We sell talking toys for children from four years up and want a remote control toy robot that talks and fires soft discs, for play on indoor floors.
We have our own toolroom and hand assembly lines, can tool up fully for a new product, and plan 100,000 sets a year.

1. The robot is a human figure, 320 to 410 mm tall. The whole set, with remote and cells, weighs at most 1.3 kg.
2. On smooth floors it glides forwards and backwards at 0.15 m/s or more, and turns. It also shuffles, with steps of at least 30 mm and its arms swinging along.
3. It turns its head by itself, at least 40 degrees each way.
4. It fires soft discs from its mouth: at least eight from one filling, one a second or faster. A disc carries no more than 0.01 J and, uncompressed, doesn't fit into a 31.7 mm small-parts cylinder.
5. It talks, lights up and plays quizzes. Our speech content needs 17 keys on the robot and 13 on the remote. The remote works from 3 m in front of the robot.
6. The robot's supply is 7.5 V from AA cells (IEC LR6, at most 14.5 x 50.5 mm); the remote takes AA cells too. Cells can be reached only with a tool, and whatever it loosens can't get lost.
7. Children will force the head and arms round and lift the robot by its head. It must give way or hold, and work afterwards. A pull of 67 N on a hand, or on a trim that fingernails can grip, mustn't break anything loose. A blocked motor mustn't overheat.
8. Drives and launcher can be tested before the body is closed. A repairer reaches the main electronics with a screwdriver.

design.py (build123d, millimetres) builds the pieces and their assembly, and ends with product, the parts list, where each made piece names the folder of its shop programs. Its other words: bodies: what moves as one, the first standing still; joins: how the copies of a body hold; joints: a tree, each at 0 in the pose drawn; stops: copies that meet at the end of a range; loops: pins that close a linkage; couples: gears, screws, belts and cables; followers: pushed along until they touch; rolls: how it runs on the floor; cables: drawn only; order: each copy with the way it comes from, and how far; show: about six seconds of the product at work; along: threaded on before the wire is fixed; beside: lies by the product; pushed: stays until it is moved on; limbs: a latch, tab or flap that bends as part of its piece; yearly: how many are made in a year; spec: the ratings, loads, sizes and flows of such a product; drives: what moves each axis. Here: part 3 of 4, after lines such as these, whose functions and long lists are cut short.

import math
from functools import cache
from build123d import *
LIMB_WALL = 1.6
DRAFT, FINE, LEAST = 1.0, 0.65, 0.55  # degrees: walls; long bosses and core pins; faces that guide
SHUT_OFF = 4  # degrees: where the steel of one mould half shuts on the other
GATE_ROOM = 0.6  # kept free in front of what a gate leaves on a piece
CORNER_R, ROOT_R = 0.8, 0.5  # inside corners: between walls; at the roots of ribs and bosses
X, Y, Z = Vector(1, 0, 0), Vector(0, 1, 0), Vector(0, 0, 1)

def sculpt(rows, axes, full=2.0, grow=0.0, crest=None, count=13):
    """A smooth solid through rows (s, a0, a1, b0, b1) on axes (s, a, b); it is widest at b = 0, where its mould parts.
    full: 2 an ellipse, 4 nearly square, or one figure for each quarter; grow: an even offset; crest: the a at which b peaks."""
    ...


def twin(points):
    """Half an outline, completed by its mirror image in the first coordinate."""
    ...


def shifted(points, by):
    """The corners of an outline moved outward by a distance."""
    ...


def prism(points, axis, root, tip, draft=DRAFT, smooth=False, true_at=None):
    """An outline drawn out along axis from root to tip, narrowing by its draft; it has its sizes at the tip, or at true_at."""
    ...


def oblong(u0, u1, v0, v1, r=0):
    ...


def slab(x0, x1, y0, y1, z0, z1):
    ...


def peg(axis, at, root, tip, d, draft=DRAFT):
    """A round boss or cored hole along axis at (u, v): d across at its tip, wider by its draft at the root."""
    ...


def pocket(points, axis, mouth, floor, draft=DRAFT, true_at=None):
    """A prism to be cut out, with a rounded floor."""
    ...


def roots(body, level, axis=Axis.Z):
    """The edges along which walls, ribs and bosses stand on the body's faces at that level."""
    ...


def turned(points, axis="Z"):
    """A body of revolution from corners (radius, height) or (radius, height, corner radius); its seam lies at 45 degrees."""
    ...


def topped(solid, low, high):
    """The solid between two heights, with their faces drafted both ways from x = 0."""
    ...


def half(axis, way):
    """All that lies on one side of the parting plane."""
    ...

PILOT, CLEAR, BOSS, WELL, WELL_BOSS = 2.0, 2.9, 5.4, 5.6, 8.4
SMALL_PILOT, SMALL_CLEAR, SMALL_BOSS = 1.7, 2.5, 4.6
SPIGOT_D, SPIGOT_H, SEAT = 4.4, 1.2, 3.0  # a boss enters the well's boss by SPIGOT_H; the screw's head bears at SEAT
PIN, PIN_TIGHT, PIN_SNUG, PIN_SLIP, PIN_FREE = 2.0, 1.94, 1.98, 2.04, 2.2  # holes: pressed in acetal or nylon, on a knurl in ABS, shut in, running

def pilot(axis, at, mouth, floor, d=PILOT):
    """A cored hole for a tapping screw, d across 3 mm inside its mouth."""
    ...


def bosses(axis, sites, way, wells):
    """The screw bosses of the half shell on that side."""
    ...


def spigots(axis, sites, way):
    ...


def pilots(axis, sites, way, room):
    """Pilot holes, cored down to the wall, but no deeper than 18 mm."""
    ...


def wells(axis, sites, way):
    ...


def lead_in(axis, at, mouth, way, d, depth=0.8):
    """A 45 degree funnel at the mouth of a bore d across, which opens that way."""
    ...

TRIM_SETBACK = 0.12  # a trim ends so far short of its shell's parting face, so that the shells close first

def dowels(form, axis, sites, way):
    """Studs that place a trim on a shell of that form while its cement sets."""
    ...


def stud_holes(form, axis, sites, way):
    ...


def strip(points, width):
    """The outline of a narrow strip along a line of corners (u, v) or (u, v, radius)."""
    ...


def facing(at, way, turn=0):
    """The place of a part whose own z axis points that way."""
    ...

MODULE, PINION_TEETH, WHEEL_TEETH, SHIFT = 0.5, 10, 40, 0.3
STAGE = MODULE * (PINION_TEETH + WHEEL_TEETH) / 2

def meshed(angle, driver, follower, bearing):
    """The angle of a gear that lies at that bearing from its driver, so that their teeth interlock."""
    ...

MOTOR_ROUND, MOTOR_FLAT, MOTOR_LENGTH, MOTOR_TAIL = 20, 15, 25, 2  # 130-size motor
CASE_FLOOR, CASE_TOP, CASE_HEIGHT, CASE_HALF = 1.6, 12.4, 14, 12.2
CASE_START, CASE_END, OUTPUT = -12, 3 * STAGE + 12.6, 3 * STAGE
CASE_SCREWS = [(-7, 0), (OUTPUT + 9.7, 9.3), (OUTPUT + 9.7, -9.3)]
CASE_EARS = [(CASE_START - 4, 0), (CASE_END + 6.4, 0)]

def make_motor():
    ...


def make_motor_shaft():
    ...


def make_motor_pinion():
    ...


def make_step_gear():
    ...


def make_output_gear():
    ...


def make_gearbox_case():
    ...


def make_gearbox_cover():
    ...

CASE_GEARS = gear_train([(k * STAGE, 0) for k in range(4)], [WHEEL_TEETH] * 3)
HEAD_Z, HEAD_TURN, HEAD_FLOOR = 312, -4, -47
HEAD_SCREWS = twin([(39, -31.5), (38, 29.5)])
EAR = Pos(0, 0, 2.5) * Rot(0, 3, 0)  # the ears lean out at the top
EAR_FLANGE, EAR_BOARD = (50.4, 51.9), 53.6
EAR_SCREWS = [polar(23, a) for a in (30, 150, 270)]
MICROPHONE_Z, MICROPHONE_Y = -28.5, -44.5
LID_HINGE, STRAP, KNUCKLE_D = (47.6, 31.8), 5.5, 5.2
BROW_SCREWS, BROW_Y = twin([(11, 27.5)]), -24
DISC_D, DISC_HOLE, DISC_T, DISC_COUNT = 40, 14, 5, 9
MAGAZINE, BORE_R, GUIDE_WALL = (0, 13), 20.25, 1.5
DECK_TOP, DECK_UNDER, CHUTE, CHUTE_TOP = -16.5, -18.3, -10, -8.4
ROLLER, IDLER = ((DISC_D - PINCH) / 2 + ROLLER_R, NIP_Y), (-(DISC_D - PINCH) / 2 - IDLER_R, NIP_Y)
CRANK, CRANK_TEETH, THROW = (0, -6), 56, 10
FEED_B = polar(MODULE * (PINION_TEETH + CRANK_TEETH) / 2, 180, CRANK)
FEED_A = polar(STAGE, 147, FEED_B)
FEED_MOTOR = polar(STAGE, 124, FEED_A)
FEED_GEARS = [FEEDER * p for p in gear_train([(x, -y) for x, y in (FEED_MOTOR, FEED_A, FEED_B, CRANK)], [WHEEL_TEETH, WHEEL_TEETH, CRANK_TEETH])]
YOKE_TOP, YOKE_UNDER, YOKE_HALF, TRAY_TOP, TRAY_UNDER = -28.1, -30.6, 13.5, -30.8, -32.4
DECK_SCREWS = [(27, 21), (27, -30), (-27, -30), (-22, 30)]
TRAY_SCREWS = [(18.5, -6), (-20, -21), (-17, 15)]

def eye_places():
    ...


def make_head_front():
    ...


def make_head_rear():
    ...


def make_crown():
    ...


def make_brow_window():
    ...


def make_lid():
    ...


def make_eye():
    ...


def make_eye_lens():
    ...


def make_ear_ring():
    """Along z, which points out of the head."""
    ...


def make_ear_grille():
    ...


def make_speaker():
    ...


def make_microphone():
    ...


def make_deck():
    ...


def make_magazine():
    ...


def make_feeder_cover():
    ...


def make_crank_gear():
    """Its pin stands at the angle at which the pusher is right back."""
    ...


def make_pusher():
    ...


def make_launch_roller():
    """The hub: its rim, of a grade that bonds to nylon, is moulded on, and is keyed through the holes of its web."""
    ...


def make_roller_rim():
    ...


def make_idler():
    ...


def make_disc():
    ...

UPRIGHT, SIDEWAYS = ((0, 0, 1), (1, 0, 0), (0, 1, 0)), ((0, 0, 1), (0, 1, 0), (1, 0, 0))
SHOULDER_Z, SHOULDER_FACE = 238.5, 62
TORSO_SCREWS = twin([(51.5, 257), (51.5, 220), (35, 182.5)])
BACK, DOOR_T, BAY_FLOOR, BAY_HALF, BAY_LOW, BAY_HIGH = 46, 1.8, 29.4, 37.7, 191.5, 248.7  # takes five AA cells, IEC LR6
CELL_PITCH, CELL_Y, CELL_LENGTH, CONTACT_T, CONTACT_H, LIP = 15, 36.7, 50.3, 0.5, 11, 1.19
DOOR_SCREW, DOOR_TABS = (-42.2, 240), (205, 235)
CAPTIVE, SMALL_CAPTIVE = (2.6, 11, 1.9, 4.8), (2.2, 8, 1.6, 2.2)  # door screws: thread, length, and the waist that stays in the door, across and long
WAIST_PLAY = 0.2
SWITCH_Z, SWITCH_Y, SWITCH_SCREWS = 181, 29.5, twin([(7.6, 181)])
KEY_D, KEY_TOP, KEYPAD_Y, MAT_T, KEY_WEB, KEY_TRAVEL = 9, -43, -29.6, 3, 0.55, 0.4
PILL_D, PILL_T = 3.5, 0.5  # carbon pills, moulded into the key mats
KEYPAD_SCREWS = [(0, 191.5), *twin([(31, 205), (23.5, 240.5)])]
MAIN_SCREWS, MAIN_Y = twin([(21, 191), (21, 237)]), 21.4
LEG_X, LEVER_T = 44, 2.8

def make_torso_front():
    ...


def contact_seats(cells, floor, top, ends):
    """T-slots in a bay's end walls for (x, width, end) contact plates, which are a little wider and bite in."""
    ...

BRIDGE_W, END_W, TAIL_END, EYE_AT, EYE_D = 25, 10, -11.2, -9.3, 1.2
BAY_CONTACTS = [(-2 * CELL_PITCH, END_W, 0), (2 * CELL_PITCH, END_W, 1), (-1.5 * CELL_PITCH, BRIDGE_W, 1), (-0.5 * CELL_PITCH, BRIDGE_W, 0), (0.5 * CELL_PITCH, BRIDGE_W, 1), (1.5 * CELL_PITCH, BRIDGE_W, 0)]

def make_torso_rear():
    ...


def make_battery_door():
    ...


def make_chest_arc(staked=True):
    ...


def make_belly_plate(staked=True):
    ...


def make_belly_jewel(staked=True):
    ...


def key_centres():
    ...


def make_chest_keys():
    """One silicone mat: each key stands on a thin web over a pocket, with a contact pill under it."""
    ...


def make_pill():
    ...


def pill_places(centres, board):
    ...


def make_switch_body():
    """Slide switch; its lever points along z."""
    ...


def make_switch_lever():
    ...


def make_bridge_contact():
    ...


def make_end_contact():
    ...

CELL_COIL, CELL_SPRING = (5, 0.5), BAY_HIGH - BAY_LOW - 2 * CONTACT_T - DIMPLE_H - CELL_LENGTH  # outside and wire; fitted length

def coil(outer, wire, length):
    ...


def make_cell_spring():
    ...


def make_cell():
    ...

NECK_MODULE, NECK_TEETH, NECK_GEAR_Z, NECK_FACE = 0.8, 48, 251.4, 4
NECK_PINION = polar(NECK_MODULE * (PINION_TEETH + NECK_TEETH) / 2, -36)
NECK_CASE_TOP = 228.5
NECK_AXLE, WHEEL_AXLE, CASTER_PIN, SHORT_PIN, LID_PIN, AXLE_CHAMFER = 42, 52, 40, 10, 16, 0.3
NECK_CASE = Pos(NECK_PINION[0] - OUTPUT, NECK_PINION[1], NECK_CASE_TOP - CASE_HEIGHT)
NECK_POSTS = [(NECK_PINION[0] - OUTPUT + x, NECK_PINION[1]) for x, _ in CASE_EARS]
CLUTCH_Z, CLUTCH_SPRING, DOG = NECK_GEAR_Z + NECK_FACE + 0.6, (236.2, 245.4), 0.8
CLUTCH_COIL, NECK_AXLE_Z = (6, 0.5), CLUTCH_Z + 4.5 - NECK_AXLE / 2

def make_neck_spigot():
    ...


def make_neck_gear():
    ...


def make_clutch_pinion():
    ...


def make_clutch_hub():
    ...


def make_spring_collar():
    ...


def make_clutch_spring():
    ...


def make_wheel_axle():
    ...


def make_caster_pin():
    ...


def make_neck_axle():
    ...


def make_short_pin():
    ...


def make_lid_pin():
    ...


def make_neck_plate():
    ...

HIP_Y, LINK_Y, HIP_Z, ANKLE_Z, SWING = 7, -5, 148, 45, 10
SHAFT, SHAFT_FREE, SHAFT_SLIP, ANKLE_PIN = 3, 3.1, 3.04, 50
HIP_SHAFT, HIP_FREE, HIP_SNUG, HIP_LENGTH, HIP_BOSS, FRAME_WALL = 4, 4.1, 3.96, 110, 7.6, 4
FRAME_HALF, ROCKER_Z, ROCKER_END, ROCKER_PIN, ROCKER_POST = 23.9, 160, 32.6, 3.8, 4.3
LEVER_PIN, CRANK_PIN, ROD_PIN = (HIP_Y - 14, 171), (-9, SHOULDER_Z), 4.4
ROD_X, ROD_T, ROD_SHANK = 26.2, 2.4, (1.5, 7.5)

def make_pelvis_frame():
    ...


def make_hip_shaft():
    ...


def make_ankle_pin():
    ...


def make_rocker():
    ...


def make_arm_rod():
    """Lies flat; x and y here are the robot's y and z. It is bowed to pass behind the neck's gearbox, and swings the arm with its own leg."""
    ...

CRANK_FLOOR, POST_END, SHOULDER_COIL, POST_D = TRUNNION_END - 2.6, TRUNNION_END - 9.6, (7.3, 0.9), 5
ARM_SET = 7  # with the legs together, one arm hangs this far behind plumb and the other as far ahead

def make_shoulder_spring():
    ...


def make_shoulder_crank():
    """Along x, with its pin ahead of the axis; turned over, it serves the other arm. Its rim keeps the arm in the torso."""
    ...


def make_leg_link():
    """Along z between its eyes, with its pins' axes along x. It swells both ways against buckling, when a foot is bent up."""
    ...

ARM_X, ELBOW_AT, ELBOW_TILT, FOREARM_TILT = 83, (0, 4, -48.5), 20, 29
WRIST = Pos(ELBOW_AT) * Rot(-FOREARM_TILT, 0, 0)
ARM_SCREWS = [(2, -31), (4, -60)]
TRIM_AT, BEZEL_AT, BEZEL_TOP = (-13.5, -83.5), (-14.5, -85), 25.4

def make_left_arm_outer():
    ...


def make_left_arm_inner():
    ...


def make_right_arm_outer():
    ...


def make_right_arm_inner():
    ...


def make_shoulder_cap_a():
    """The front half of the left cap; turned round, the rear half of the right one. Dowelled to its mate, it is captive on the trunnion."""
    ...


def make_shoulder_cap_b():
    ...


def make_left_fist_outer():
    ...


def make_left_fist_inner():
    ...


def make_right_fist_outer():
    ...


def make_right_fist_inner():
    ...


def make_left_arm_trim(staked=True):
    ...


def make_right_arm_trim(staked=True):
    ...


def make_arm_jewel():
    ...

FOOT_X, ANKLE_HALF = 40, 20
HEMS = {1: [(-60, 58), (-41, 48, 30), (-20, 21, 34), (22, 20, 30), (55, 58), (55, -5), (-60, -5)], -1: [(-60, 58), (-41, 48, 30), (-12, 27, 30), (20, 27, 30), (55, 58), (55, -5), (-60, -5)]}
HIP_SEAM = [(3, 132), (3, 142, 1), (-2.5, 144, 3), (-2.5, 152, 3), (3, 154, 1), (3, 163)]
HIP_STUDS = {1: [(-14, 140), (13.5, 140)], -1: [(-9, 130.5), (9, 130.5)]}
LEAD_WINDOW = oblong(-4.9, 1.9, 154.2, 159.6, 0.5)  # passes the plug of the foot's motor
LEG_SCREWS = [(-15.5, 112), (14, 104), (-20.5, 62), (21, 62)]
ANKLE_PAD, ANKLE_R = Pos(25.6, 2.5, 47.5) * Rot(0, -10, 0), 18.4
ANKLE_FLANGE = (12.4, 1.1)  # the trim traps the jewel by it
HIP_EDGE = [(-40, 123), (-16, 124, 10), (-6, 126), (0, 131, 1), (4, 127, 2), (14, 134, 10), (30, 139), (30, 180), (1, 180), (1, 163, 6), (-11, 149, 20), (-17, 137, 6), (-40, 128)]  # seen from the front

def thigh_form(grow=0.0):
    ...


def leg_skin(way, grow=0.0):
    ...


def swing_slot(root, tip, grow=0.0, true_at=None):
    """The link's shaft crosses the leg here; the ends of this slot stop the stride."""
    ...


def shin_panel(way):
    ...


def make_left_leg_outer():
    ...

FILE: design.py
def make_left_leg_inner():
    y, z = LEVER_PIN
    rod_face = ROD_X - LEG_X
    with BuildPart() as room:
        add(leg_skin(-1, -LIMB_WALL))
        add([*bosses("X", LEG_SCREWS, -1, True), peg("X", (HIP_Y, HIP_Z), -30, -10, HIP_BOSS), swing_slot(-30, -12, 1.6), peg("X", (HIP_Y, ANKLE_Z), -40, FOOT_X - ANKLE_HALF - 0.2 - LEG_X, 6.4)], mode=Mode.SUBTRACT)
    with BuildPart() as shell:
        add(leg_skin(-1))
        add([shin_panel(-1), peg("X", (HIP_Y, HIP_Z), -15, FRAME_HALF + 0.2 - LEG_X, HIP_BOSS)])
        add([prism([(y - 6, 158), (4, 162), (y + 4.5, z + 5.8, 3), (y - 4.5, z + 5.8, 3)], "X", 0, -LEVER_T, 0), peg("X", LEVER_PIN, -1, rod_face + ROD_T + 0.2, 6), peg("X", LEVER_PIN, -5, rod_face - 0.2, ROD_PIN - 0.05)])
        add(room.part, mode=Mode.SUBTRACT)
        add([half("X", 1), prism(HEMS[-1], "X", 1, -40, true_at=-15)], mode=Mode.SUBTRACT)
        add([*wells("X", LEG_SCREWS, -1), peg("X", (HIP_Y, HIP_Z), -5, -23, HIP_FREE, FINE), swing_slot(-11, -25, true_at=-18), peg("X", (HIP_Y, ANKLE_Z), -10, -29.2, SHAFT_SLIP, FINE)], mode=Mode.SUBTRACT)
        add([pilot("X", LEVER_PIN, rod_face - 0.2, -2, SMALL_PILOT), prism(oblong(HIP_Y - ROCKER_PIN / 2 - 0.1, HIP_Y + ROCKER_PIN / 2 + 0.1, ROCKER_Z - 2.8, ROCKER_Z + 2.8, 1), "X", -5, -25, 0)], mode=Mode.SUBTRACT)
        add([prism(LEAD_WINDOW, "X", -5, -25, true_at=-17), lead_in("X", (HIP_Y, HIP_Z), FRAME_HALF + 0.2 - LEG_X, -1, HIP_FREE, 0.6), *stud_holes(thigh_form, "X", HIP_STUDS[-1], -1)], mode=Mode.SUBTRACT)
    return shell.part


def make_right_leg_outer():
    return mirror(make_left_leg_outer(), Plane.YZ)


def make_right_leg_inner():
    return mirror(make_left_leg_inner(), Plane.YZ)


def hip_cover(way):
    """It parts where the leg's shells part, so that the leg can be opened."""
    with BuildPart() as cover:
        add(thigh_form(1.4))
        add(prism(HIP_EDGE, "Y", -40, 40, 0), mode=Mode.INTERSECT)
        add([thigh_form(0.08), Pos(way * TRIM_SETBACK, 0, 0) * half("X", -way)], mode=Mode.SUBTRACT)
        add(dowels(thigh_form, "X", HIP_STUDS[way], way))
        if way > 0:
            add(prism(strip(HIP_SEAM, 0.8), "X", 4, 30, 0) - thigh_form(1.05), mode=Mode.SUBTRACT)
    return cover.part


def make_left_hip_cover_outer():
    return hip_cover(1)


def make_left_hip_cover_inner():
    return hip_cover(-1)


def make_right_hip_cover_outer():
    return mirror(make_left_hip_cover_outer(), Plane.YZ)


def make_right_hip_cover_inner():
    return mirror(make_left_hip_cover_inner(), Plane.YZ)


def make_ankle_trim():
    with BuildPart() as trim:
        add(turned([(11.1, ANKLE_FLANGE[1] + 0.05), (ANKLE_FLANGE[0] + GATE_ROOM, ANKLE_FLANGE[1] + 0.05), (ANKLE_FLANGE[0] + GATE_ROOM + 0.05, 0), (ANKLE_R, 0), (ANKLE_R - 0.3, 1.6, 1), (15, 3.2, 12), (11.17, 3.6)]))
    return trim.part


def make_ankle_jewel():
    with BuildPart() as jewel:
        add(turned([(0, 2.4), (6, 2, 20), (9.7, 1.1), (9.95, 0), (ANKLE_FLANGE[0], 0), ANKLE_FLANGE, (11.02, ANKLE_FLANGE[1]), (10.96, 3.2), (6, 4.2, 25), (0, 4.4)]))
    return jewel.part


# ================================================================ feet: the left one, about its own middle
FOOT_ROWS = ((-1, -70, 45, -28.5, 28.5), (4, -73, 47.5, -30, 30), (13, -72.5, 47, -29.3, 29.3), (21, -68, 44.5, -27.6, 27.6), (28, -58, 40, -25.8, 25.8), (34, -44, 35, -23.5, 23.5), (41, -31, 28, -20, 20), (49, -21, 20, -15, 15), (54, -13, 12, -8, 8))
SOLE, WHEEL_R, WHEEL_Y, WHEEL_X, WHEEL_W, TYRE_T = 1.5, 14, 16.5, 16.6, 4.4, 2
CASTER_R, CASTER_Y, CASTER_W = 5, -49, 8
CASE_BACK, EAR_FLOOR = -0.6, 1.2
FOOT_EARS = [(WHEEL_Y - OUTPUT + x, WHEEL_R) for x, _ in CASE_EARS]
TOE_SCREW, BAND_STUDS, WELT = [(-62.5, 9.5)], [(-39, 23), (26, 10)], 4.2  # the sole's welt stands out under the band
BAND = [(-80, 16), (-60, 17.5, 20), (-48, 17, 7), (-45.5, 5), (29, 5), (31, 19, 7), (60, 22), (60, 34), (34, 31, 8), (22, 17, 18), (-16, 15.5, 20), (-38, 30.5, 3), (-52, 25.5, 30), (-80, 22)]


def foot_form(grow=0.0):
    return sculpt(FOOT_ROWS, SIDEWAYS, (4, 3.3, 3.3, 4), grow)


@cache
def foot_skin(grow=0.0):
    return topped(foot_form(grow), SOLE - grow, FOOT_ROWS[-1][0] - 0.1 + grow)


@cache
def foot_room():
    """Rounded where the sole meets the walls."""
    room = foot_skin(-LIMB_WALL)
    return room.fillet(CORNER_R, [edge for edge in room.edges().filter_by_position(Axis.Z, 0, WELT) if edge.geom_type != GeomType.LINE])


def welt():
    return topped(foot_form(1.2), SOLE, WELT)


def foot_fittings(way):
    return [peg("X", (WHEEL_Y, WHEEL_R), way * 40, way * (WHEEL_X + WHEEL_W + 0.4), 5.2), peg("X", (CASTER_Y, CASTER_R), way * 40, way * (CASTER_W + 0.5), 5.2), peg("X", (LINK_Y, ANKLE_Z), way * 40, way * 3.9, 6.4), peg("X", (HIP_Y, ANKLE_Z), way * 40, way * 10, 6.4)]


def foot_notches(way):
    """For wheel, caster and link, and in the inner shell for the gearbox; their edges lean, so that the mould shuts on them."""
    case = WHEEL_Y - OUTPUT
    notches = [
        (oblong(WHEEL_Y - 9.9, WHEEL_Y + 9.9, 1, 4.5), WHEEL_X + WHEEL_W + 0.7),
        (oblong(CASTER_Y - 5.6, CASTER_Y + 5.6, 1, 4.5), CASTER_W + 0.5),
        (oblong(LINK_Y - 5.5, LINK_Y + 9, 47.5, FOOT_ROWS[-1][0] + 0.2), 3.9),
        *([(oblong(case + CASE_START - 0.3, case + CASE_END + 0.3, 1, 4.5), CASE_HEIGHT - CASE_BACK + 2.1)] if way < 0 else []),
    ]
    return [prism(outline, "X", -way, way * depth, SHUT_OFF) for outline, depth in notches]


def foot_openings(way):
    return [
        *foot_notches(way),
        peg("X", (CASTER_Y, CASTER_R), 0, way * (CASTER_PIN / 2 + 0.2), PIN_SLIP, FINE),
        peg("X", (WHEEL_Y, WHEEL_R), way * 20, way * (WHEEL_AXLE / 2 + 0.4), PIN_FREE, FINE),
        peg("X", (LINK_Y, ANKLE_Z), 0, way * 12.2, SHAFT_SLIP, FINE),
        peg("X", (HIP_Y, ANKLE_Z), way * 5, way * 25, SHAFT_SLIP, FINE),
        *stud_holes(foot_form, "X", BAND_STUDS, way),
    ]

def make_left_foot_outer():
    ear = CASE_BACK - CASE_TOP
    with BuildPart() as room:
        add(foot_room())
        add([*bosses("X", TOE_SCREW, 1, False), *foot_fittings(1), *(peg("X", at, 40, ear, BOSS - 0.2, FINE) for at in FOOT_EARS)], mode=Mode.SUBTRACT)
        add(peg("X", (WHEEL_Y - OUTPUT, WHEEL_R), 40, CASE_BACK + MOTOR_LENGTH + MOTOR_TAIL + 0.1, 3), mode=Mode.SUBTRACT)  # keeps the motor in its cradle
    with BuildPart() as shell:
        add([foot_skin(), welt()])
        add(peg("X", (HIP_Y, ANKLE_Z), 12, ANKLE_HALF, 6.4))
        add(room.part, mode=Mode.SUBTRACT)
        add(half("X", -1), mode=Mode.SUBTRACT)
        add([*spigots("X", TOE_SCREW, 1), *(peg("X", at, 1, ear, BOSS - 0.25, FINE) for at in FOOT_EARS)])
        add([*foot_openings(1), *pilots("X", TOE_SCREW, 1, foot_skin(-LIMB_WALL)), *(pilot("X", at, ear, ear + 18) for at in FOOT_EARS)], mode=Mode.SUBTRACT)
        add(prism(oblong(WHEEL_Y - OUTPUT - 12.4, WHEEL_Y - OUTPUT + 12.4, -1, 4), "X", -1, 0.6), mode=Mode.SUBTRACT)
    return shell.part


def make_left_foot_inner():
    ear = CASE_BACK - CASE_HEIGHT
    with BuildPart() as room:
        add(foot_room())
        add([*bosses("X", TOE_SCREW, -1, True), *foot_fittings(-1), peg("X", FOOT_EARS[1], -40, ear, WELL_BOSS - 0.4, FINE)], mode=Mode.SUBTRACT)
    with BuildPart() as shell:
        add([foot_skin(), welt()])
        add(peg("X", (HIP_Y, ANKLE_Z), -12, -ANKLE_HALF, 6.4))
        add(room.part, mode=Mode.SUBTRACT)
        add(half("X", 1), mode=Mode.SUBTRACT)
        add([*foot_openings(-1), *wells("X", TOE_SCREW, -1), peg("X", FOOT_EARS[1], -40, ear - EAR_FLOOR, WELL - 0.2, FINE), peg("X", FOOT_EARS[1], ear + 1, ear - 3, CLEAR, 0)], mode=Mode.SUBTRACT)
    return shell.part


def make_right_foot_outer():
    return mirror(make_left_foot_outer(), Plane.YZ)


def make_right_foot_inner():
    return mirror(make_left_foot_inner(), Plane.YZ)


def make_foot_band_a():
    """The outer half of the left foot's band, and the inner half of the right one's."""
    with BuildPart() as band:
        add(foot_form(1.3))
        add(prism(BAND, "X", TRIM_SETBACK, 40, true_at=25), mode=Mode.INTERSECT)
        add(foot_form(0.08), mode=Mode.SUBTRACT)
        add(dowels(foot_form, "X", BAND_STUDS, 1))
    return band.part


def make_foot_band_b():
    return mirror(make_foot_band_a(), Plane.YZ)


def make_wheel():
    seat = WHEEL_R - TYRE_T
    with BuildPart() as wheel:
        add(turned([(PIN_TIGHT / 2, 0), (seat + 1, 0), (seat + 1, 1), (seat, 1), (seat - 0.06, WHEEL_W), (seat - 1.4, WHEEL_W), (seat - 1.5, 1.5), (2.7, 1.5), (2.6, WHEEL_W), (PIN_TIGHT / 2, WHEEL_W)]))
        add(lead_in("Z", (0, 0), 0, -1, PIN_TIGHT, 0.3), mode=Mode.SUBTRACT)
    return wheel.part


def make_tyre():
    with BuildPart() as tyre:
        add(turned([(WHEEL_R - TYRE_T - 0.3, 1), (WHEEL_R, 1, 0.8), (WHEEL_R, WHEEL_W, 0.8), (WHEEL_R - TYRE_T - 0.3, WHEEL_W)]))
    return tyre.part


def make_caster():
    with BuildPart() as caster:
        add(turned([(PIN_FREE / 2, 0), (CASTER_R - 0.07, 0), (CASTER_R, CASTER_W / 2), (CASTER_R - 0.07, CASTER_W), (PIN_FREE / 2, CASTER_W)]))
    return caster.part


# ================================================================ remote: it stands on z = 0 and faces -y
REMOTE_AT, REMOTE_TURN = (111, -96, 0), -66
REMOTE = oblong(-24.5, 24.5, 0, 93, 7.5)
REMOTE_FACE, REMOTE_BACK, BAND_FRONT, BAND_BACK = -12, 12, -7, 6.5
FACE_PLATE = oblong(-20.6, 20.6, 11.8, 81, 0.8)
FACE_GATE = (0, 52.4)  # on the back of the face plate, over a hole in the front
PAD_FRONT, PAD_BACK, REMOTE_BOARD_T = -9.4, -7.6, 1.2
REMOTE_ROUND_KEYS = [(0, 66.8, 10.6), (0, 32, 10.2), (0, 18.4, 10.2)]
REMOTE_KEYS = [[(18.6, 79, 2), (2.8, 79, 1), (3.4, 75.2, 1), (7.2, 72.6, 6), (8.8, 69, 1), (18.6, 69, 2)], [(18.6, 54.6, 2), (18.6, 64.6, 2), (8.8, 64.6, 1), (7.2, 61, 6), (3.4, 58.4, 1), (2.8, 54.6, 1)], oblong(1.8, 18.6, 42, 50.2, 2.5), oblong(8.4, 18.6, 27.3, 36.7, 2), oblong(8.4, 18.6, 13.7, 23.1, 2)]
REMOTE_KEYS += [[(-p[0], *p[1:]) for p in key] for key in REMOTE_KEYS]
STATUS_LAMP, EMITTER = (-13.3, 86), (9, -0.5)
REMOTE_SCREWS, REMOTE_JOINT = twin([(19.4, 7.5), (19.4, 85.5)]), 4
REMOTE_BAY = (15.2, 13, 13 + BAY_HIGH - BAY_LOW, -4.4)  # half width, low end, high end, floor: two AA cells, IEC LR6
REMOTE_CELL_Y, REMOTE_DOOR_SCREW, REMOTE_DOOR_EDGE = 2.9, (0, 8), REMOTE_BAY[2] + 5
REMOTE_CONTACTS = [(0, BRIDGE_W, 0), (-CELL_PITCH / 2, END_W, 1), (CELL_PITCH / 2, END_W, 1)]


def remote_key_shapes(root, tip, grow=0.0, draft=DRAFT):
    return [*(peg("Y", (x, z), root, tip, d + 2 * grow, draft) for x, z, d in REMOTE_ROUND_KEYS), *(prism(shifted(key, grow), "Y", root, tip, draft) for key in REMOTE_KEYS)]


def remote_key_centres():
    return [*((x, z) for x, z, _ in REMOTE_ROUND_KEYS), *((math.copysign(13 if len(key) > 4 else abs(key[0][0] + key[1][0]) / 2, key[0][0]), (max(p[1] for p in key) + min(p[1] for p in key)) / 2) for key in REMOTE_KEYS)]


def remote_tray(joint, face, floor, hollow=prism):
    """Front or back: a shallow tray with a lip that enters the band."""
    way = math.copysign(1, face)
    with BuildPart() as tray:
        add(prism(REMOTE, "Y", joint, face, true_at=joint))
        fillet(tray.edges().group_by(Axis.Y)[-1 if way > 0 else 0], 2.2)
        add(prism(shifted(REMOTE, -1.6), "Y", joint + way, joint - way * 1.2, 0))
        add(hollow(shifted(REMOTE, -2.7), "Y", joint - way * 2, floor), mode=Mode.SUBTRACT)
    return tray.part


def make_remote_front():
    with BuildPart() as front:
        add(remote_tray(BAND_FRONT, REMOTE_FACE, PAD_FRONT))
        add([peg("Y", at, PAD_FRONT - 0.5, REMOTE_JOINT, SMALL_BOSS) for at in REMOTE_SCREWS])
        add([pilot("Y", at, REMOTE_JOINT, PAD_FRONT, SMALL_PILOT) for at in REMOTE_SCREWS], mode=Mode.SUBTRACT)
        add([prism(shifted(FACE_PLATE, 0.08), "Y", REMOTE_FACE - 1, REMOTE_FACE + 1, 0), *remote_key_shapes(-8, -13, 0.3, 0), peg("Y", STATUS_LAMP, -8, -13, 3, 0), peg("Y", FACE_GATE, -8, -13, 2.5, 0)], mode=Mode.SUBTRACT)
        add([prism(oblong(-5.6, 5.6, 84.1, 86.9, 1.3), "Y", -13, REMOTE_FACE + 0.7, 0), peg("Y", (0, 5.8), REMOTE_FACE - 0.2, REMOTE_FACE + 0.6, 5.5, 60)], mode=Mode.SUBTRACT)
    return front.part


def make_remote_face():
    with BuildPart() as face:
        add(prism(FACE_PLATE, "Y", REMOTE_FACE + 1, REMOTE_FACE, 0))
        add(remote_key_shapes(-8, -13, 0.25, 0), mode=Mode.SUBTRACT)
    return face.part


def make_remote_keys():
    with BuildPart() as mat:
        add(prism(oblong(-21.2, 21.2, 11, 81.8, 2), "Y", PAD_BACK, PAD_FRONT, 0))
        add(remote_key_shapes(PAD_FRONT + 0.3, REMOTE_FACE - 1.5))
        fillet(mat.edges().group_by(Axis.Y)[0], 0.6)
        add(remote_key_shapes(PAD_BACK + 1, PAD_FRONT + KEY_WEB, 1.2, 0), mode=Mode.SUBTRACT)
        add([prism(oblong(x - 3, x + 3, z - 1.4, z + 1.4, 1), "Y", PAD_BACK + 1, PAD_FRONT + KEY_WEB, 0) for x, z in TAIL_SLOTS], mode=Mode.SUBTRACT)  # room for the solder on the contacts' tails
        add([peg("Y", at, PAD_FRONT + 0.3, PAD_BACK - KEY_TRAVEL - PILL_T, PILL_D, 0) for at in remote_key_centres()])
    return mat.part


def make_remote_band():
    with BuildPart() as band:
        add([prism(shifted(REMOTE, -0.1), "Y", 0, end, true_at=end) for end in (BAND_FRONT, BAND_BACK)])
        add([prism(shifted(REMOTE, -1.5), "Y", end, 0, true_at=end) for end in (BAND_FRONT, BAND_BACK)], mode=Mode.SUBTRACT)
        add(peg("Z", EMITTER, 88, 96, 5.1, 0), mode=Mode.SUBTRACT)
    return band.part


def remote_door_outline(grow=0.0):
    return shifted(oblong(-REMOTE_BAY[0] - 0.7, REMOTE_BAY[0] + 0.7, REMOTE_DOOR_SCREW[1] - 3.6, REMOTE_DOOR_EDGE, 1.5), grow)


def make_remote_back():
    half_w, low, high, floor = REMOTE_BAY
    inside = REMOTE_BACK - DOOR_T
    with BuildPart() as bay:
        add([prism(oblong(-half_w - 1.4, half_w + 1.4, low - 1.4, high + 1.4, 1), "Y", inside + 0.5, floor - 1.3), prism(remote_door_outline(1.9), "Y", inside + 0.5, inside - 1.5, 0)])
        fillet(roots(bay, inside - 1.5, Axis.Y), ROOT_R)
    with BuildPart() as posts:
        add([prism(shifted(REMOTE, -1), "Y", inside + 0.5, inside, 0), bay.part, *(peg("Y", at, inside + 0.5, REMOTE_JOINT, 6.6) for at in REMOTE_SCREWS)])
        fillet(roots(posts, inside, Axis.Y), ROOT_R)
    with BuildPart() as back:
        add(remote_tray(BAND_BACK, REMOTE_BACK, inside, pocket))
        add([posts.part, peg("Y", REMOTE_DOOR_SCREW, inside, 2, SMALL_BOSS)])
        add([prism(oblong(-12, 12, z - 0.7, z + 0.7), "Y", floor - 1, PAD_BACK + REMOTE_BOARD_T, 0) for z in (20, 42, 64)])  # they press the board on the mat
        add([pocket(oblong(-half_w + 0.25, half_w - 0.25, low + CONTACT_T + LIP, high - CONTACT_T - LIP, 1), "Y", 13, floor, LEAST), prism(remote_door_outline(0.15), "Y", inside, 14, 0)], mode=Mode.SUBTRACT)
        add(contact_seats(REMOTE_CONTACTS, REMOTE_CELL_Y - CONTACT_H / 2, 13, (low + CONTACT_T, high - CONTACT_T)), mode=Mode.SUBTRACT)
        add([slab(x - 2, x + 2, -8, -1.6, high - 2.2, high) for x, _, end in REMOTE_CONTACTS if end], mode=Mode.SUBTRACT)
        add([tool for at in REMOTE_SCREWS for tool in (peg("Y", at, 13, REMOTE_JOINT + 1.5, 4.6), peg("Y", at, 0, 8, SMALL_CLEAR, 0))], mode=Mode.SUBTRACT)
        add([pilot("Y", REMOTE_DOOR_SCREW, inside, 3.2, SMALL_PILOT), slab(-4.2, 4.2, 7, inside + 0.04, high + 1.7, REMOTE_DOOR_EDGE + 2.4)], mode=Mode.SUBTRACT)
    return back.part


def make_remote_door():
    edge, inside = REMOTE_DOOR_EDGE, REMOTE_BACK - DOOR_T
    with BuildPart() as door:
        add(prism(remote_door_outline(), "Y", inside, REMOTE_BACK, 0))
        add(prism([(inside + 1, edge - 1.2), (inside - 1.3, edge - 1.2), (inside - 1.3, edge + 1.4), (inside - 0.1, edge + 1.2), (inside - 0.1, edge), (inside + 1, edge)], "X", -4, 4, 0))
        add(peg("Y", REMOTE_DOOR_SCREW, 5, 15, SMALL_CAPTIVE[2] + WAIST_PLAY, 0), mode=Mode.SUBTRACT)
    return door.part


def make_emitter():
    with BuildPart() as lamp:
        add([turned([(0, 0), (2.9, 0), (2.9, 1), (2.5, 1), (2.5, 8.6, 2.45), (0, 8.6)]), slab(-1.5, 1.5, -0.25, 0.25, -4, 0)])
    return lamp.part


# ================================================================ circuit boards, bare
MAIN_Z, KEYPAD_Z, BROW_Z, BOARD_T, THIN_BOARD, BOARD_HOLE = 214, 218, 30, 1.6, 1.2, 2.5
MAIN_OUTLINE, MAIN_HOLES = oblong(-26, 26, -28, 28, 1.5), [(x, z - MAIN_Z) for x, z in MAIN_SCREWS]
KEYPAD_OUTLINE = [(x, z - KEYPAD_Z, 1) for x, z in twin([(13, 250.6), (13, 243), (18.6, 243), (20.2, 244.4), (27, 244.4), (37.4, 236), (40.4, 226), (40.4, 221), (35.5, 202), (23, 187.6)])]
KEYPAD_HOLES = [(x, z - KEYPAD_Z) for x, z in KEYPAD_SCREWS]
BROW_OUTLINE, BROW_HOLES = twin([(15, -10, 1), (15, 4, 1), (8, 9.5, 1)]), [(x, z - BROW_Z) for x, z in BROW_SCREWS]
EAR_BOARD_R, EAR_SOCKET, EAR_LINK, SPEAKER_PADS = 26.4, (0, 12), (0, 19), (0, -11)
RECEIVER = (0, 5.7)  # its lens looks forward through the brow
KEYPAD_SOCKET, BROW_SOCKET, EMITTER_PADS, TAIL_SLOT = (10, -18.5), (0, -6.2), (-EMITTER[0], 84.5), (4.4, 1)
REMOTE_OUTLINE = twin([(21.4, 10.6), (21.4, 82.4), (16, 82.4, 1), (16, 89.5)])
TAIL_SLOTS = [(x, REMOTE_BAY[2] - TAIL_SLOT[1] / 2) for x, _, end in REMOTE_CONTACTS if end]
# Sockets on the main board
SOCKETS = {"right foot": (-12.3, -24), "supply": (-4.1, -24), "neck": (4.1, -24), "left foot": (12.3, -24), "keypad": (22.3, 0), "feeder": (-22.3, -13.5), "roller": (-22.3, -5), "ears": (-22.3, 9), "brow": (-8, 24), "microphone": (9, 24)}


def bare_board(outline, holes, thickness):
    with BuildPart() as board:
        add(prism(outline, "Z", 0, thickness, 0))
        add([peg("Z", at, -1, 3, BOARD_HOLE, 0) for at in holes], mode=Mode.SUBTRACT)
    return board.part


def make_main_board():
    return bare_board(MAIN_OUTLINE, MAIN_HOLES, BOARD_T)


def make_keypad_board():
    return bare_board(KEYPAD_OUTLINE, KEYPAD_HOLES, BOARD_T)


def make_brow_board():
    return bare_board(BROW_OUTLINE, BROW_HOLES, THIN_BOARD)


def make_remote_board():
    with BuildPart() as board:
        add(prism(REMOTE_OUTLINE, "Z", 0, REMOTE_BOARD_T, 0))
        with BuildSketch():
            with Locations(*TAIL_SLOTS):
                SlotOverall(*TAIL_SLOT)
        extrude(amount=REMOTE_BOARD_T, mode=Mode.SUBTRACT)
    return board.part


def make_ear_board():
    with BuildPart() as board:
        with BuildSketch():
            Circle(EAR_BOARD_R)
            with Locations(*EAR_SCREWS):
                Circle(BOARD_HOLE / 2, mode=Mode.SUBTRACT)
        extrude(amount=THIN_BOARD)
    return board.part


# ================================================================ standard parts
def make_screw(d, length):
    """Pan-head tapping screw."""
    head_r, head_h = 0.95 * d, 0.83 * d
    with BuildPart() as screw:
        add(turned([(0, -length), (0.1 * d, -length), (d / 2, 0.8 * d - length), (d / 2, 0), (head_r, 0), (head_r, 0.48 * d), (0.64 * d, head_h), (0, head_h)]))
        add([Rot(0, 0, a) * slab(-0.45 * d, 0.45 * d, -0.11 * d, 0.11 * d, 0.35 * d, d) for a in (0, 90)], mode=Mode.SUBTRACT)
    return screw.part


def make_captive_screw(d, length, waist, waist_length):
    """Its thread is screwed once through the door's narrow hole; after that the waist turns there, and the screw stays with the door."""
    with BuildPart() as screw:
        add(make_screw(d, length))
        add(turned([(waist / 2, 0), (d, 0), (d, -waist_length), (waist / 2, -waist_length)]), mode=Mode.SUBTRACT)
    return screw.part


def make_dowel(d, length):
    with BuildPart() as dowel:
        Cylinder(d / 2, length, align=(Align.CENTER, Align.CENTER, Align.MIN))
        chamfer(dowel.edges().filter_by(GeomType.CIRCLE), 0.1 * d)
    return dowel.part


def make_washer(bore, outside):
    return coil(outside, (outside - bore) / 2, 0.5)


# ================================================================ places
HEAD = Pos(0, 0, HEAD_Z) * Rot(0, 0, HEAD_TURN)
EARS = [HEAD * Rot(0, 0, turn) * EAR * Rot(0, 90, 0) * Rot(0, 0, 90) for turn in (0, 180)]
HANDSET = Pos(REMOTE_AT) * Rot(0, 0, REMOTE_TURN)
SIDES = (("left", 1), ("right", -1))
ARMS = [Pos(side * ARM_X, 0, SHOULDER_Z) * Rot(side * ARM_SET, 0, 0) for _, side in SIDES]
LEGS = [Pos(side * LEG_X, 0, 0) for _, side in SIDES]
FEET = [Pos(side * FOOT_X, 0, 0) for _, side in SIDES]
ANKLES = [facing((side * (LEG_X + ANKLE_PAD.position.X), ANKLE_PAD.position.Y, ANKLE_PAD.position.Z), (side * ANKLE_PAD.x_axis.direction.X, 0, ANKLE_PAD.x_axis.direction.Z)) for _, side in SIDES]
CASES = [*(Location(Plane((side * (FOOT_X + CASE_BACK), WHEEL_Y - OUTPUT, WHEEL_R), x_dir=Y, z_dir=-X * side)) for _, side in SIDES), NECK_CASE]
ROLLER_MOTOR = HEAD * Pos(*ROLLER, CHUTE_TOP) * Rot(180, 0, 90)
MOTORS = [*CASES, HEAD * Pos(*FEED_MOTOR, DECK_TOP) * Rot(180, 0, 90), ROLLER_MOTOR]
NECK_BEARING = math.degrees(math.atan2(NECK_PINION[1], NECK_PINION[0]))
CLUTCH = Pos(NECK_PINION) * Rot(0, 0, meshed(HEAD_TURN, NECK_TEETH, PINION_TEETH, NECK_BEARING))
MAIN = Location(Plane((0, MAIN_Y, MAIN_Z), x_dir=X, z_dir=-Y))
SWITCH = Location(Plane((0, SWITCH_Y, SWITCH_Z), x_dir=X, z_dir=Y))
BAYS = [(Pos(), CELL_Y, BAY_LOW, BAY_HIGH, BAY_CONTACTS, [((k - 2) * CELL_PITCH, k % 2 == 0) for k in range(5)]), (HANDSET, REMOTE_CELL_Y, *REMOTE_BAY[1:3], REMOTE_CONTACTS, [(-CELL_PITCH / 2, True), (CELL_PITCH / 2, False)])]
CELLS = [frame * (Pos(x, y, low + CONTACT_T + CELL_SPRING) if up else Pos(x, y, high - CONTACT_T - CELL_SPRING) * Rot(180, 0, 0)) for frame, y, low, high, _, cells in BAYS for x, up in cells]
CELL_SPRINGS = [frame * (Pos(x, y, low + CONTACT_T) if up else Pos(x, y, high - CONTACT_T) * Rot(180, 0, 0)) for frame, y, low, high, _, cells in BAYS for x, up in cells]
CONTACTS = {width: [frame * Pos(x, y, high if end else low) * Rot(0, 180 * end, 0) for frame, y, low, high, plates, _ in BAYS for x, w, end in plates if w == width] for width in (BRIDGE_W, END_W)}


def centred_pin(d, length):
    return Pos(0, 0, -length / 2) * make_dowel(d, length)


def outward(side):
    """Turns a part that is symmetrical front to back over to that side."""
    return Rot(0, 0, 90 - 90 * side)


def across(side, x, y, z):
    """A place at x out on that side, with its z axis pointing outward."""
    return facing((side * x, y, z), X * side)


def inward(side, x, y, z):
    return facing((side * x, y, z), -X * side)


# Screws by job: the place of the face under each head
SCREWS = {
    "head": [HEAD * facing((x, SEAT, z), Y) for x, z in HEAD_SCREWS],
    "torso": [facing((x, SEAT, z), Y) for x, z in TORSO_SCREWS],
    "neck case": [facing((*at, NECK_CASE_TOP + CASE_TOP - CASE_HEIGHT), -Z) for at in NECK_POSTS],
    **{f"{name} arm": [arm * inward(side, -SEAT, *at) for at in ARM_SCREWS] for arm, (name, side) in zip(ARMS, SIDES)},
    **{f"{name} crank": [inward(side, POST_END - 0.5, 0, SHOULDER_Z)] for name, side in SIDES},
    **{f"{name} leg": [inward(side, LEG_X - SEAT, *at) for at in LEG_SCREWS] for name, side in SIDES},
    **{f"{name} foot": [inward(side, FOOT_X - SEAT, *TOE_SCREW[0]), inward(side, FOOT_X + CASE_BACK - CASE_HEIGHT - EAR_FLOOR, *FOOT_EARS[1])] for name, side in SIDES},
    **{f"{name} drive": [inward(side, FOOT_X + CASE_BACK - CASE_HEIGHT, *FOOT_EARS[0])] for name, side in SIDES},
}
WASHERS = [Pos(0, HIP_Y, ROCKER_Z + 2.2), *(inward(side, ROD_X - 0.2, *at) for _, side in SIDES for at in (LEVER_PIN, CRANK_PIN))]
SMALL_SCREWS = {
    **{f"case {k + 1}": [case * Pos(*at, CASE_HEIGHT) for at in CASE_SCREWS] for k, case in enumerate(CASES)},
    **{f"ear {k + 1}": [ear * facing((*at, EAR_BOARD - THIN_BOARD), -Z) for at in EAR_SCREWS] for k, ear in enumerate(EARS)},
    **{f"pivot {k + 1}": [washer * Pos(0, 0, 0.5)] for k, washer in enumerate(WASHERS)},
    "magazine": [HEAD * Pos(*at, CHUTE_TOP) for at in DECK_SCREWS],
    "feeder": [HEAD * facing((*at, TRAY_UNDER), -Z) for at in TRAY_SCREWS],
    "brow": [HEAD * facing((x, BROW_Y + THIN_BOARD, z), Y) for x, z in BROW_SCREWS],
    "keypad": [facing((x, KEYPAD_Y + BOARD_T, z), Y) for x, z in KEYPAD_SCREWS],
    "main": [facing((x, MAIN_Y - BOARD_T, z), -Y) for x, z in MAIN_SCREWS],
    "remote": [HANDSET * facing((x, REMOTE_JOINT + 1.5, z), Y) for x, z in REMOTE_SCREWS],
}
SWITCH_SCREW_LENGTH = 5
PILLS = {"Chest keys-1": pill_places(key_centres(), KEYPAD_Y), "Remote keys-1": [HANDSET * place for place in pill_places(remote_key_centres(), PAD_BACK)]}

if __name__ == "__main__":
    screw, small_screw, gear_pin, short_pin = make_screw(2.6, 8), make_screw(2.2, 6.5), centred_pin(PIN, 12), make_short_pin()
    step_gear, pinion, wheel, tyre, caster, cell, cell_spring, disc = make_step_gear(), make_motor_pinion(), make_wheel(), make_tyre(), make_caster(), make_cell(), make_cell_spring(), make_disc()
    case, cover, output_gear, axle, motor_shaft = make_gearbox_case(), make_gearbox_cover(), make_output_gear(), make_wheel_axle(), make_motor_shaft()
    eye, lens, ring, grille, speaker, ear_board = make_eye(), make_eye_lens(), make_ear_ring(), make_ear_grille(), make_speaker(), make_ear_board()
    cap_a, cap_b, crank, rod, link, band_a, band_b = make_shoulder_cap_a(), make_shoulder_cap_b(), make_shoulder_crank(), make_arm_rod(), make_leg_link(), make_foot_band_a(), make_foot_band_b()
    arm_jewel, ankle_trim, ankle_jewel, washer, pill = make_arm_jewel(), make_ankle_trim(), make_ankle_jewel(), make_washer(2.7, 6), make_pill()
    wheel_places = [foot * facing((way * side * WHEEL_X, WHEEL_Y, WHEEL_R), X * way * side) for foot, (_, side) in zip(FEET, SIDES) for way in (1, -1)]
    assembly = Compound(children=[
        Pos() * make_torso_rear(),  # Torso rear-1
        Pos() * make_torso_front(),  # Torso front-1
        Pos() * make_battery_door(),  # Battery door-1
        Pos() * make_chest_arc(),  # Chest arc-1
        Pos() * make_chest_keys(),  # Chest keys-1
        Pos() * make_belly_plate(),  # Belly plate-1
        Pos() * make_belly_jewel(),  # Belly jewel-1
        MAIN * make_main_board(),  # Main board-1
        Location(Plane((0, KEYPAD_Y + BOARD_T, KEYPAD_Z), x_dir=X, z_dir=-Y)) * make_keypad_board(),  # Keypad board-1
        SWITCH * make_switch_body(),  # Switch body-1
        SWITCH * Pos(1.5, 0, 0) * make_switch_lever(),  # Switch lever-1
        *[facing((x, SWITCH_Y - 0.5, z), -Y) * make_screw(2.2, SWITCH_SCREW_LENGTH) for x, z in SWITCH_SCREWS],  # Switch screw
        *[place * make_bridge_contact() for place in CONTACTS[BRIDGE_W]],  # Bridge contact
        *[place * make_end_contact() for place in CONTACTS[END_W]],  # End contact
        *[place * cell_spring for place in CELL_SPRINGS],  # Cell spring
        *[place * cell for place in CELLS],  # Cell
        Pos() * make_neck_plate(),  # Neck plate-1
        Rot(0, 0, HEAD_TURN) * make_neck_gear(),  # Neck gear-1
        Rot(0, 0, HEAD_TURN) * make_neck_spigot(),  # Neck spigot-1
        CLUTCH * make_clutch_pinion(),  # Clutch pinion-1
        CLUTCH * make_clutch_hub(),  # Clutch hub-1
        CLUTCH * Pos(0, 0, CLUTCH_SPRING[0]) * make_clutch_spring(),  # Clutch spring-1
        CLUTCH * Pos(0, 0, CLUTCH_SPRING[0]) * make_spring_collar(),  # Spring collar-1
        *[place * case for place in CASES],  # Gearbox case
        *[place * cover for place in CASES],  # Gearbox cover
        *[place * make_motor() for place in MOTORS],  # Motor
        *[place * motor_shaft for place in MOTORS],  # Motor shaft
        *[place * pinion for place in (*(c * CASE_GEARS[0] for c in CASES), HEAD * FEED_GEARS[0])],  # Motor pinion
        *[place * step_gear for place in (*(c * g for c in CASES for g in CASE_GEARS[1:3]), *(HEAD * g for g in FEED_GEARS[1:3]))],  # Step gear
        *[c * CASE_GEARS[3] * output_gear for c in CASES],  # Output gear
        *[c * Pos(k * STAGE, 0, 6.9) * gear_pin for c in CASES for k in (1, 2)],  # Gear pin
        *[foot * across(side, 0, WHEEL_Y, WHEEL_R) * axle for foot, (_, side) in zip(FEET, SIDES)],  # Wheel axle
        Pos(*NECK_PINION, NECK_AXLE_Z) * make_neck_axle(),  # Neck axle-1
        HEAD * make_head_front(),  # Head front-1
        HEAD * make_head_rear(),  # Head rear-1
        HEAD * make_crown(),  # Crown-1
        HEAD * make_brow_window(),  # Brow window-1
        HEAD * make_lid(),  # Lid-1
        HEAD * facing((0, *LID_HINGE), X) * make_lid_pin(),  # Lid pin-1
        *[HEAD * place * eye for place in eye_places()],  # Eye
        *[HEAD * place * lens for place in eye_places()],  # Eye lens
        *[place * ring for place in EARS],  # Ear ring
        *[place * grille for place in EARS],  # Ear grille
        *[place * speaker for place in EARS],  # Speaker
        *[place * Pos(0, 0, EAR_BOARD - THIN_BOARD) * ear_board for place in EARS],  # Ear board
        HEAD * Location(Plane((0, BROW_Y + THIN_BOARD, BROW_Z), x_dir=X, z_dir=-Y)) * make_brow_board(),  # Brow board-1
        HEAD * facing((0, MICROPHONE_Y, MICROPHONE_Z), -Y) * make_microphone(),  # Microphone-1
        HEAD * make_deck(),  # Deck-1
        HEAD * make_magazine(),  # Magazine-1
        HEAD * make_feeder_cover(),  # Feeder cover-1
        HEAD * FEED_GEARS[3] * make_crank_gear(),  # Crank gear-1
        HEAD * make_pusher(),  # Pusher-1
        *[HEAD * Pos(*at, DECK_TOP - 7.9) * centred_pin(PIN, 14) for at in (FEED_A, FEED_B)],  # Feeder pin
        *[HEAD * facing((*at, level), way) * short_pin for at, level, way in ((CRANK, DECK_TOP - 5.9, -Z), (IDLER, DECK_UNDER + 5, Z))],  # Short pin
        HEAD * Pos(*ROLLER, DECK_TOP + 0.5) * make_launch_roller(),  # Launch roller-1
        HEAD * Pos(*ROLLER, DECK_TOP + 0.5) * make_roller_rim(),  # Roller rim-1
        HEAD * Pos(*IDLER, DECK_TOP + 0.5) * make_idler(),  # Idler-1
        *[HEAD * Pos(*MAGAZINE, DECK_TOP + k * DISC_T) * disc for k in range(0, DISC_COUNT, 2)],  # Red disc
        *[HEAD * Pos(*MAGAZINE, DECK_TOP + k * DISC_T) * disc for k in range(1, DISC_COUNT, 2)],  # Yellow disc
        Pos() * make_pelvis_frame(),  # Pelvis frame-1
        Pos(0, HIP_Y, ROCKER_Z) * make_rocker(),  # Rocker-1
        *[facing((0, y, HIP_Z), X) * make_hip_shaft() for y in (HIP_Y, LINK_Y)],  # Hip shaft
        *[Location(Plane((side * (ROD_X + ROD_T / 2) - ROD_T / 2, 0, 0), x_dir=Y, z_dir=X)) * rod for _, side in SIDES],  # Arm rod
        *[Pos(0, 0, SHOULDER_Z) * Rot(0, 90 - 90 * side, 0) * crank for _, side in SIDES],  # Shoulder crank
        *[across(side, POST_END, 0, SHOULDER_Z) * make_shoulder_spring() for _, side in SIDES],  # Shoulder spring
        *[inward(side, POST_END, 0, SHOULDER_Z) * make_washer(3.2, 7) for _, side in SIDES],  # Shoulder washer
        ARMS[0] * make_left_arm_outer(),  # Left arm outer-1
        ARMS[0] * make_left_arm_inner(),  # Left arm inner-1
        ARMS[0] * WRIST * make_left_fist_outer(),  # Left fist outer-1
        ARMS[0] * WRIST * make_left_fist_inner(),  # Left fist inner-1
        ARMS[0] * make_left_arm_trim(),  # Left arm trim-1
        ARMS[1] * make_right_arm_outer(),  # Right arm outer-1
        ARMS[1] * make_right_arm_inner(),  # Right arm inner-1

        ARMS[1] * WRIST * make_right_fist_outer(),  # Right fist outer-1
        ARMS[1] * WRIST * make_right_fist_inner(),  # Right fist inner-1
        ARMS[1] * make_right_arm_trim(),  # Right arm trim-1
        *[arm * outward(side) * cap_a for arm, (_, side) in zip(ARMS, SIDES)],  # Shoulder cap A
        *[arm * outward(side) * cap_b for arm, (_, side) in zip(ARMS, SIDES)],  # Shoulder cap B
        *[arm * across(side, BEZEL_TOP - 2.4, *BEZEL_AT) * arm_jewel for arm, (_, side) in zip(ARMS, SIDES)],  # Arm jewel
        LEGS[0] * make_left_leg_outer(),  # Left leg outer-1
        LEGS[0] * make_left_leg_inner(),  # Left leg inner-1
        LEGS[0] * make_left_hip_cover_outer(),  # Left hip cover outer-1
        LEGS[0] * make_left_hip_cover_inner(),  # Left hip cover inner-1
        LEGS[1] * make_right_leg_outer(),  # Right leg outer-1
        LEGS[1] * make_right_leg_inner(),  # Right leg inner-1
        LEGS[1] * make_right_hip_cover_outer(),  # Right hip cover outer-1
        LEGS[1] * make_right_hip_cover_inner(),  # Right hip cover inner-1
        *[place * ankle_trim for place in ANKLES],  # Ankle trim
        *[place * ankle_jewel for place in ANKLES],  # Ankle jewel
        *[foot * Pos(0, LINK_Y, ANKLE_Z) * link for foot in FEET],  # Leg link
        *[foot * facing((0, HIP_Y, ANKLE_Z), X) * make_ankle_pin() for foot in FEET],  # Ankle pin
        *[foot * facing((0, LINK_Y, ANKLE_Z), X) * centred_pin(SHAFT, 24) for foot in FEET],  # Link pin
        FEET[0] * make_left_foot_outer(),  # Left foot outer-1
        FEET[0] * make_left_foot_inner(),  # Left foot inner-1
        FEET[1] * make_right_foot_outer(),  # Right foot outer-1
        FEET[1] * make_right_foot_inner(),  # Right foot inner-1
        *[foot * band_a for foot in FEET],  # Foot band A
        *[foot * band_b for foot in FEET],  # Foot band B
        *[place * wheel for place in wheel_places],  # Wheel
        *[place * tyre for place in wheel_places],  # Tyre
        *[foot * facing((way * side * 0.15, CASTER_Y, CASTER_R), X * way * side) * caster for foot, (_, side) in zip(FEET, SIDES) for way in (1, -1)],  # Caster
        *[foot * facing((0, CASTER_Y, CASTER_R), X) * make_caster_pin() for foot in FEET],  # Caster pin
        HANDSET * make_remote_front(),  # Remote front-1
        HANDSET * make_remote_face(),  # Remote face-1
        HANDSET * make_remote_keys(),  # Remote keys-1
        HANDSET * Location(Plane((0, PAD_BACK, 0), x_dir=-X, z_dir=Y)) * make_remote_board(),  # Remote board-1
        HANDSET * make_remote_band(),  # Remote band-1
        HANDSET * make_remote_back(),  # Remote back-1
        HANDSET * make_remote_door(),  # Remote door-1
        HANDSET * Pos(*EMITTER, 90.3) * make_emitter(),  # Emitter-1
        *[place * pill for places in PILLS.values() for place in places],  # Pill
        facing((DOOR_SCREW[0], BACK, DOOR_SCREW[1]), Y) * make_captive_screw(*CAPTIVE),  # Door screw-1
        HANDSET * facing((REMOTE_DOOR_SCREW[0], REMOTE_BACK, REMOTE_DOOR_SCREW[1]), Y) * make_captive_screw(*SMALL_CAPTIVE),  # Remote door screw-1
        *[place * washer for place in WASHERS],  # Washer
        *[place * screw for places in SCREWS.values() for place in places],  # Screw
        *[place * small_screw for places in SMALL_SCREWS.values() for place in places],  # Small screw
    ])

# ================================================================ the product
WHITE, GREY, DARK, BLUE, GREEN = "#f0eeea plastic", "#8d8b8c plastic", "#77747a plastic", "#45b4e6 plastic", "#9bc53d plastic"
ACETAL = "acetal (POM)"
MADE = [
    ("ABS", WHITE, "Torso rear, Torso front, Battery door, Head front, Head rear, Lid, Ear grille, Left arm outer, Left arm inner, Right arm outer, Right arm inner, Left leg outer, Left leg inner, Right leg outer, Right leg inner, Left foot outer, Left foot inner, Right foot outer, Right foot inner, Remote front, Remote back, Remote door"),
    ("ABS", GREY, "Crown, Belly plate, Shoulder cap A, Shoulder cap B, Left arm trim, Right arm trim, Left hip cover outer, Left hip cover inner, Right hip cover outer, Right hip cover inner, Ankle trim, Foot band A, Foot band B"),
    ("ABS", DARK, "Left fist outer, Left fist inner, Right fist outer, Right fist inner"),
    ("ABS", "#38383c plastic", "Eye"),
    ("ABS", "#2a2a2c plastic", "Deck, Magazine, Feeder cover, Gearbox case, Gearbox cover, Neck plate, Pelvis frame, Leg link"),
    ("ABS", BLUE, "Remote face, Belly jewel, Arm jewel, Ankle jewel"),
    ("ABS", "#b9b4ae plastic", "Remote band"),
    ("PC", BLUE, "Chest arc, Ear ring, Brow window"),
    ("PC", "clear", "Eye lens"),
    (ACETAL, "#f4f0dc plastic", "Motor pinion, Step gear, Output gear, Crank gear, Neck gear, Neck spigot, Clutch pinion, Clutch hub, Spring collar, Pusher, Idler, Rocker, Arm rod, Shoulder crank, Wheel, Caster"),
    ("PA6", "#f4f0dc plastic", "Launch roller"),
    ("TPE", "black rubber", "Tyre, Roller rim"),
    ("silicone", GREEN, "Chest keys, Remote keys"),
    ("steel DC01", "nickel", "Bridge contact, End contact"),
    ("stainless steel 304", "nickel", "Cell spring"),
    ("stainless steel 304", "stainless steel 304", "Clutch spring, Shoulder spring"),
    ("cold-heading steel C10C", "nickel", "Wheel axle, Neck axle, Short pin, Lid pin, Caster pin, Ankle pin"),
    ("alloy steel 42CrMo4", "blackened steel", "Hip shaft"),
    ("FR4", "green", "Main board, Keypad board, Ear board, Brow board, Remote board"),
]
MOTOR = "brushed DC motor, 130 size, 6 V, with suppression capacitor"
PIECES = {name: {"folder": name.lower().replace(" ", "_"), "material": material, "finish": finish} for material, finish, names in MADE for name in names.split(", ")}
PIECES |= {name: PIECES[name] | {"set": True} for name in ("Chest arc", "Belly plate", "Belly jewel", "Left arm trim", "Right arm trim")}
PIECES |= {
    "Red disc": {"folder": "disc", "material": "foam", "finish": "#c8203c foam"},
    "Yellow disc": {"folder": "disc", "material": "foam", "finish": "#ecd22c foam"},
    "Motor": {"bought": MOTOR, "material": "steel", "finish": "zinc steel", "grams": 17},
    "Motor shaft": {"bought": MOTOR, "material": "steel", "finish": "steel"},
    "Speaker": {"bought": "loudspeaker 28 mm 8 ohm 0.5 W", "material": "steel", "finish": "black plastic", "grams": 6},
    "Microphone": {"bought": "electret microphone 6 x 2.7", "material": "aluminium", "finish": "black plastic", "grams": 0.3},
    "Switch body": {"bought": "slide switch 1P2T with ears, 19.6 x 5.6, silver contacts, 2 A 12 V", "material": "steel", "finish": "zinc steel", "grams": 0.8},
    "Switch lever": {"bought": "slide switch 1P2T with ears, 19.6 x 5.6, silver contacts, 2 A 12 V", "material": "ABS", "finish": "black plastic", "grams": 0.1},
    "Emitter": {"bought": "LED 5", "finish": "clear"},  # infrared, 940 nm
    "Cell": {"bought": "CELL AA", "grams": 23},
    "Screw": {"bought": "TAPPING 2.6x8"},
    "Small screw": {"bought": "TAPPING 2.2x6.5"},
    "Switch screw": {"bought": "TAPPING 2.2x5"},
    **{
        name: {"bought": f"captive pan-head tapping screw {d} x {length}, waisted shank", "material": "steel", "finish": "zinc steel", "threads": [{"male": True, "d": d, "pitch": -0.8, "from": [0, 0, -waist], "to": [0, 0, -length]}]}
        for name, (d, length, _, waist) in {"Door screw": CAPTIVE, "Remote door screw": SMALL_CAPTIVE}.items()
    },
    "Pill": {"bought": f"conductive carbon pill {PILL_D} x {PILL_T}", "material": "silicone", "finish": "black rubber"},
    "Washer": {"bought": "ISO7089 M2.5"},
    "Shoulder washer": {"bought": "ISO7089 M3"},
    **{name: {"bought": f"ISO2338 {size}"} for name, size in {"Gear pin": "2x12", "Feeder pin": "2x14", "Link pin": "3x24"}.items()},
}


def copies(name, *numbers):
    return [f"{name}-{n}" for n in numbers]


def single(names):
    return [f"{name}-1" for name in names.split(", ")]


def numbered(name, jobs):
    count = iter(range(1, 200))
    return {job: [f"{name}-{next(count)}" for _ in places] for job, places in jobs.items()}


def xyz(vector):
    return [round(v, 4) for v in vector]


def spot(frame, *point):
    return xyz((frame * Pos(*point)).position)


def heading(frame, vector):
    return xyz((frame * Pos(vector)).position - frame.position)


def put(names, way=None, travel=30, frame=Pos()):
    return {"put": [names] if isinstance(names, str) else names} | ({"from": heading(frame, way), "travel": travel} if way else {})


def group(name, *steps):
    return {"group": name, "steps": list(steps)}


BIG, SMALL, MAT_PILLS = numbered("Screw", SCREWS), numbered("Small screw", SMALL_SCREWS), numbered("Pill", PILLS)
AXLES = [*copies("Wheel axle", 1, 2), "Neck axle-1"]
BODIES, JOINTS, COUPLES, LOOPS, STOPS, JOINS, ORDER = {"torso": []}, [], [], [], [], [], []


def hinge(name, on, moves, members, at, axis, **more):
    BODIES[moves] = members
    JOINTS.append({"name": name, "type": "hinge", "on": on, "moves": moves, "at": xyz(at), "axis": xyz(axis)} | more)


def geared(name, on, k, places, output, output_gear, last_teeth=WHEEL_TEETH):
    """Motor k and its two step gears, which turn with the output joint."""
    shafts = [[f"Motor pinion-{k}", f"Motor shaft-{k}"], [f"Step gear-{2 * k - 1}"], [f"Step gear-{2 * k}"]]
    for label, members, place, count in reversed(list(zip(("rotor", "first gear", "second gear"), shafts, places, (WHEEL_TEETH, WHEEL_TEETH, last_teeth)))):
        hinge(f"{name} {label}", on, f"{name} {label}", members, place.position, heading(place, Z))
        COUPLES.append({"follows": f"{name} {label}", "drive": output, "ratio": -count / PINION_TEETH, "between": [members[0], output_gear]})
        output, output_gear = f"{name} {label}", members[0]
    JOINS.append([f"Motor pinion-{k}", f"Motor shaft-{k}", "press"])
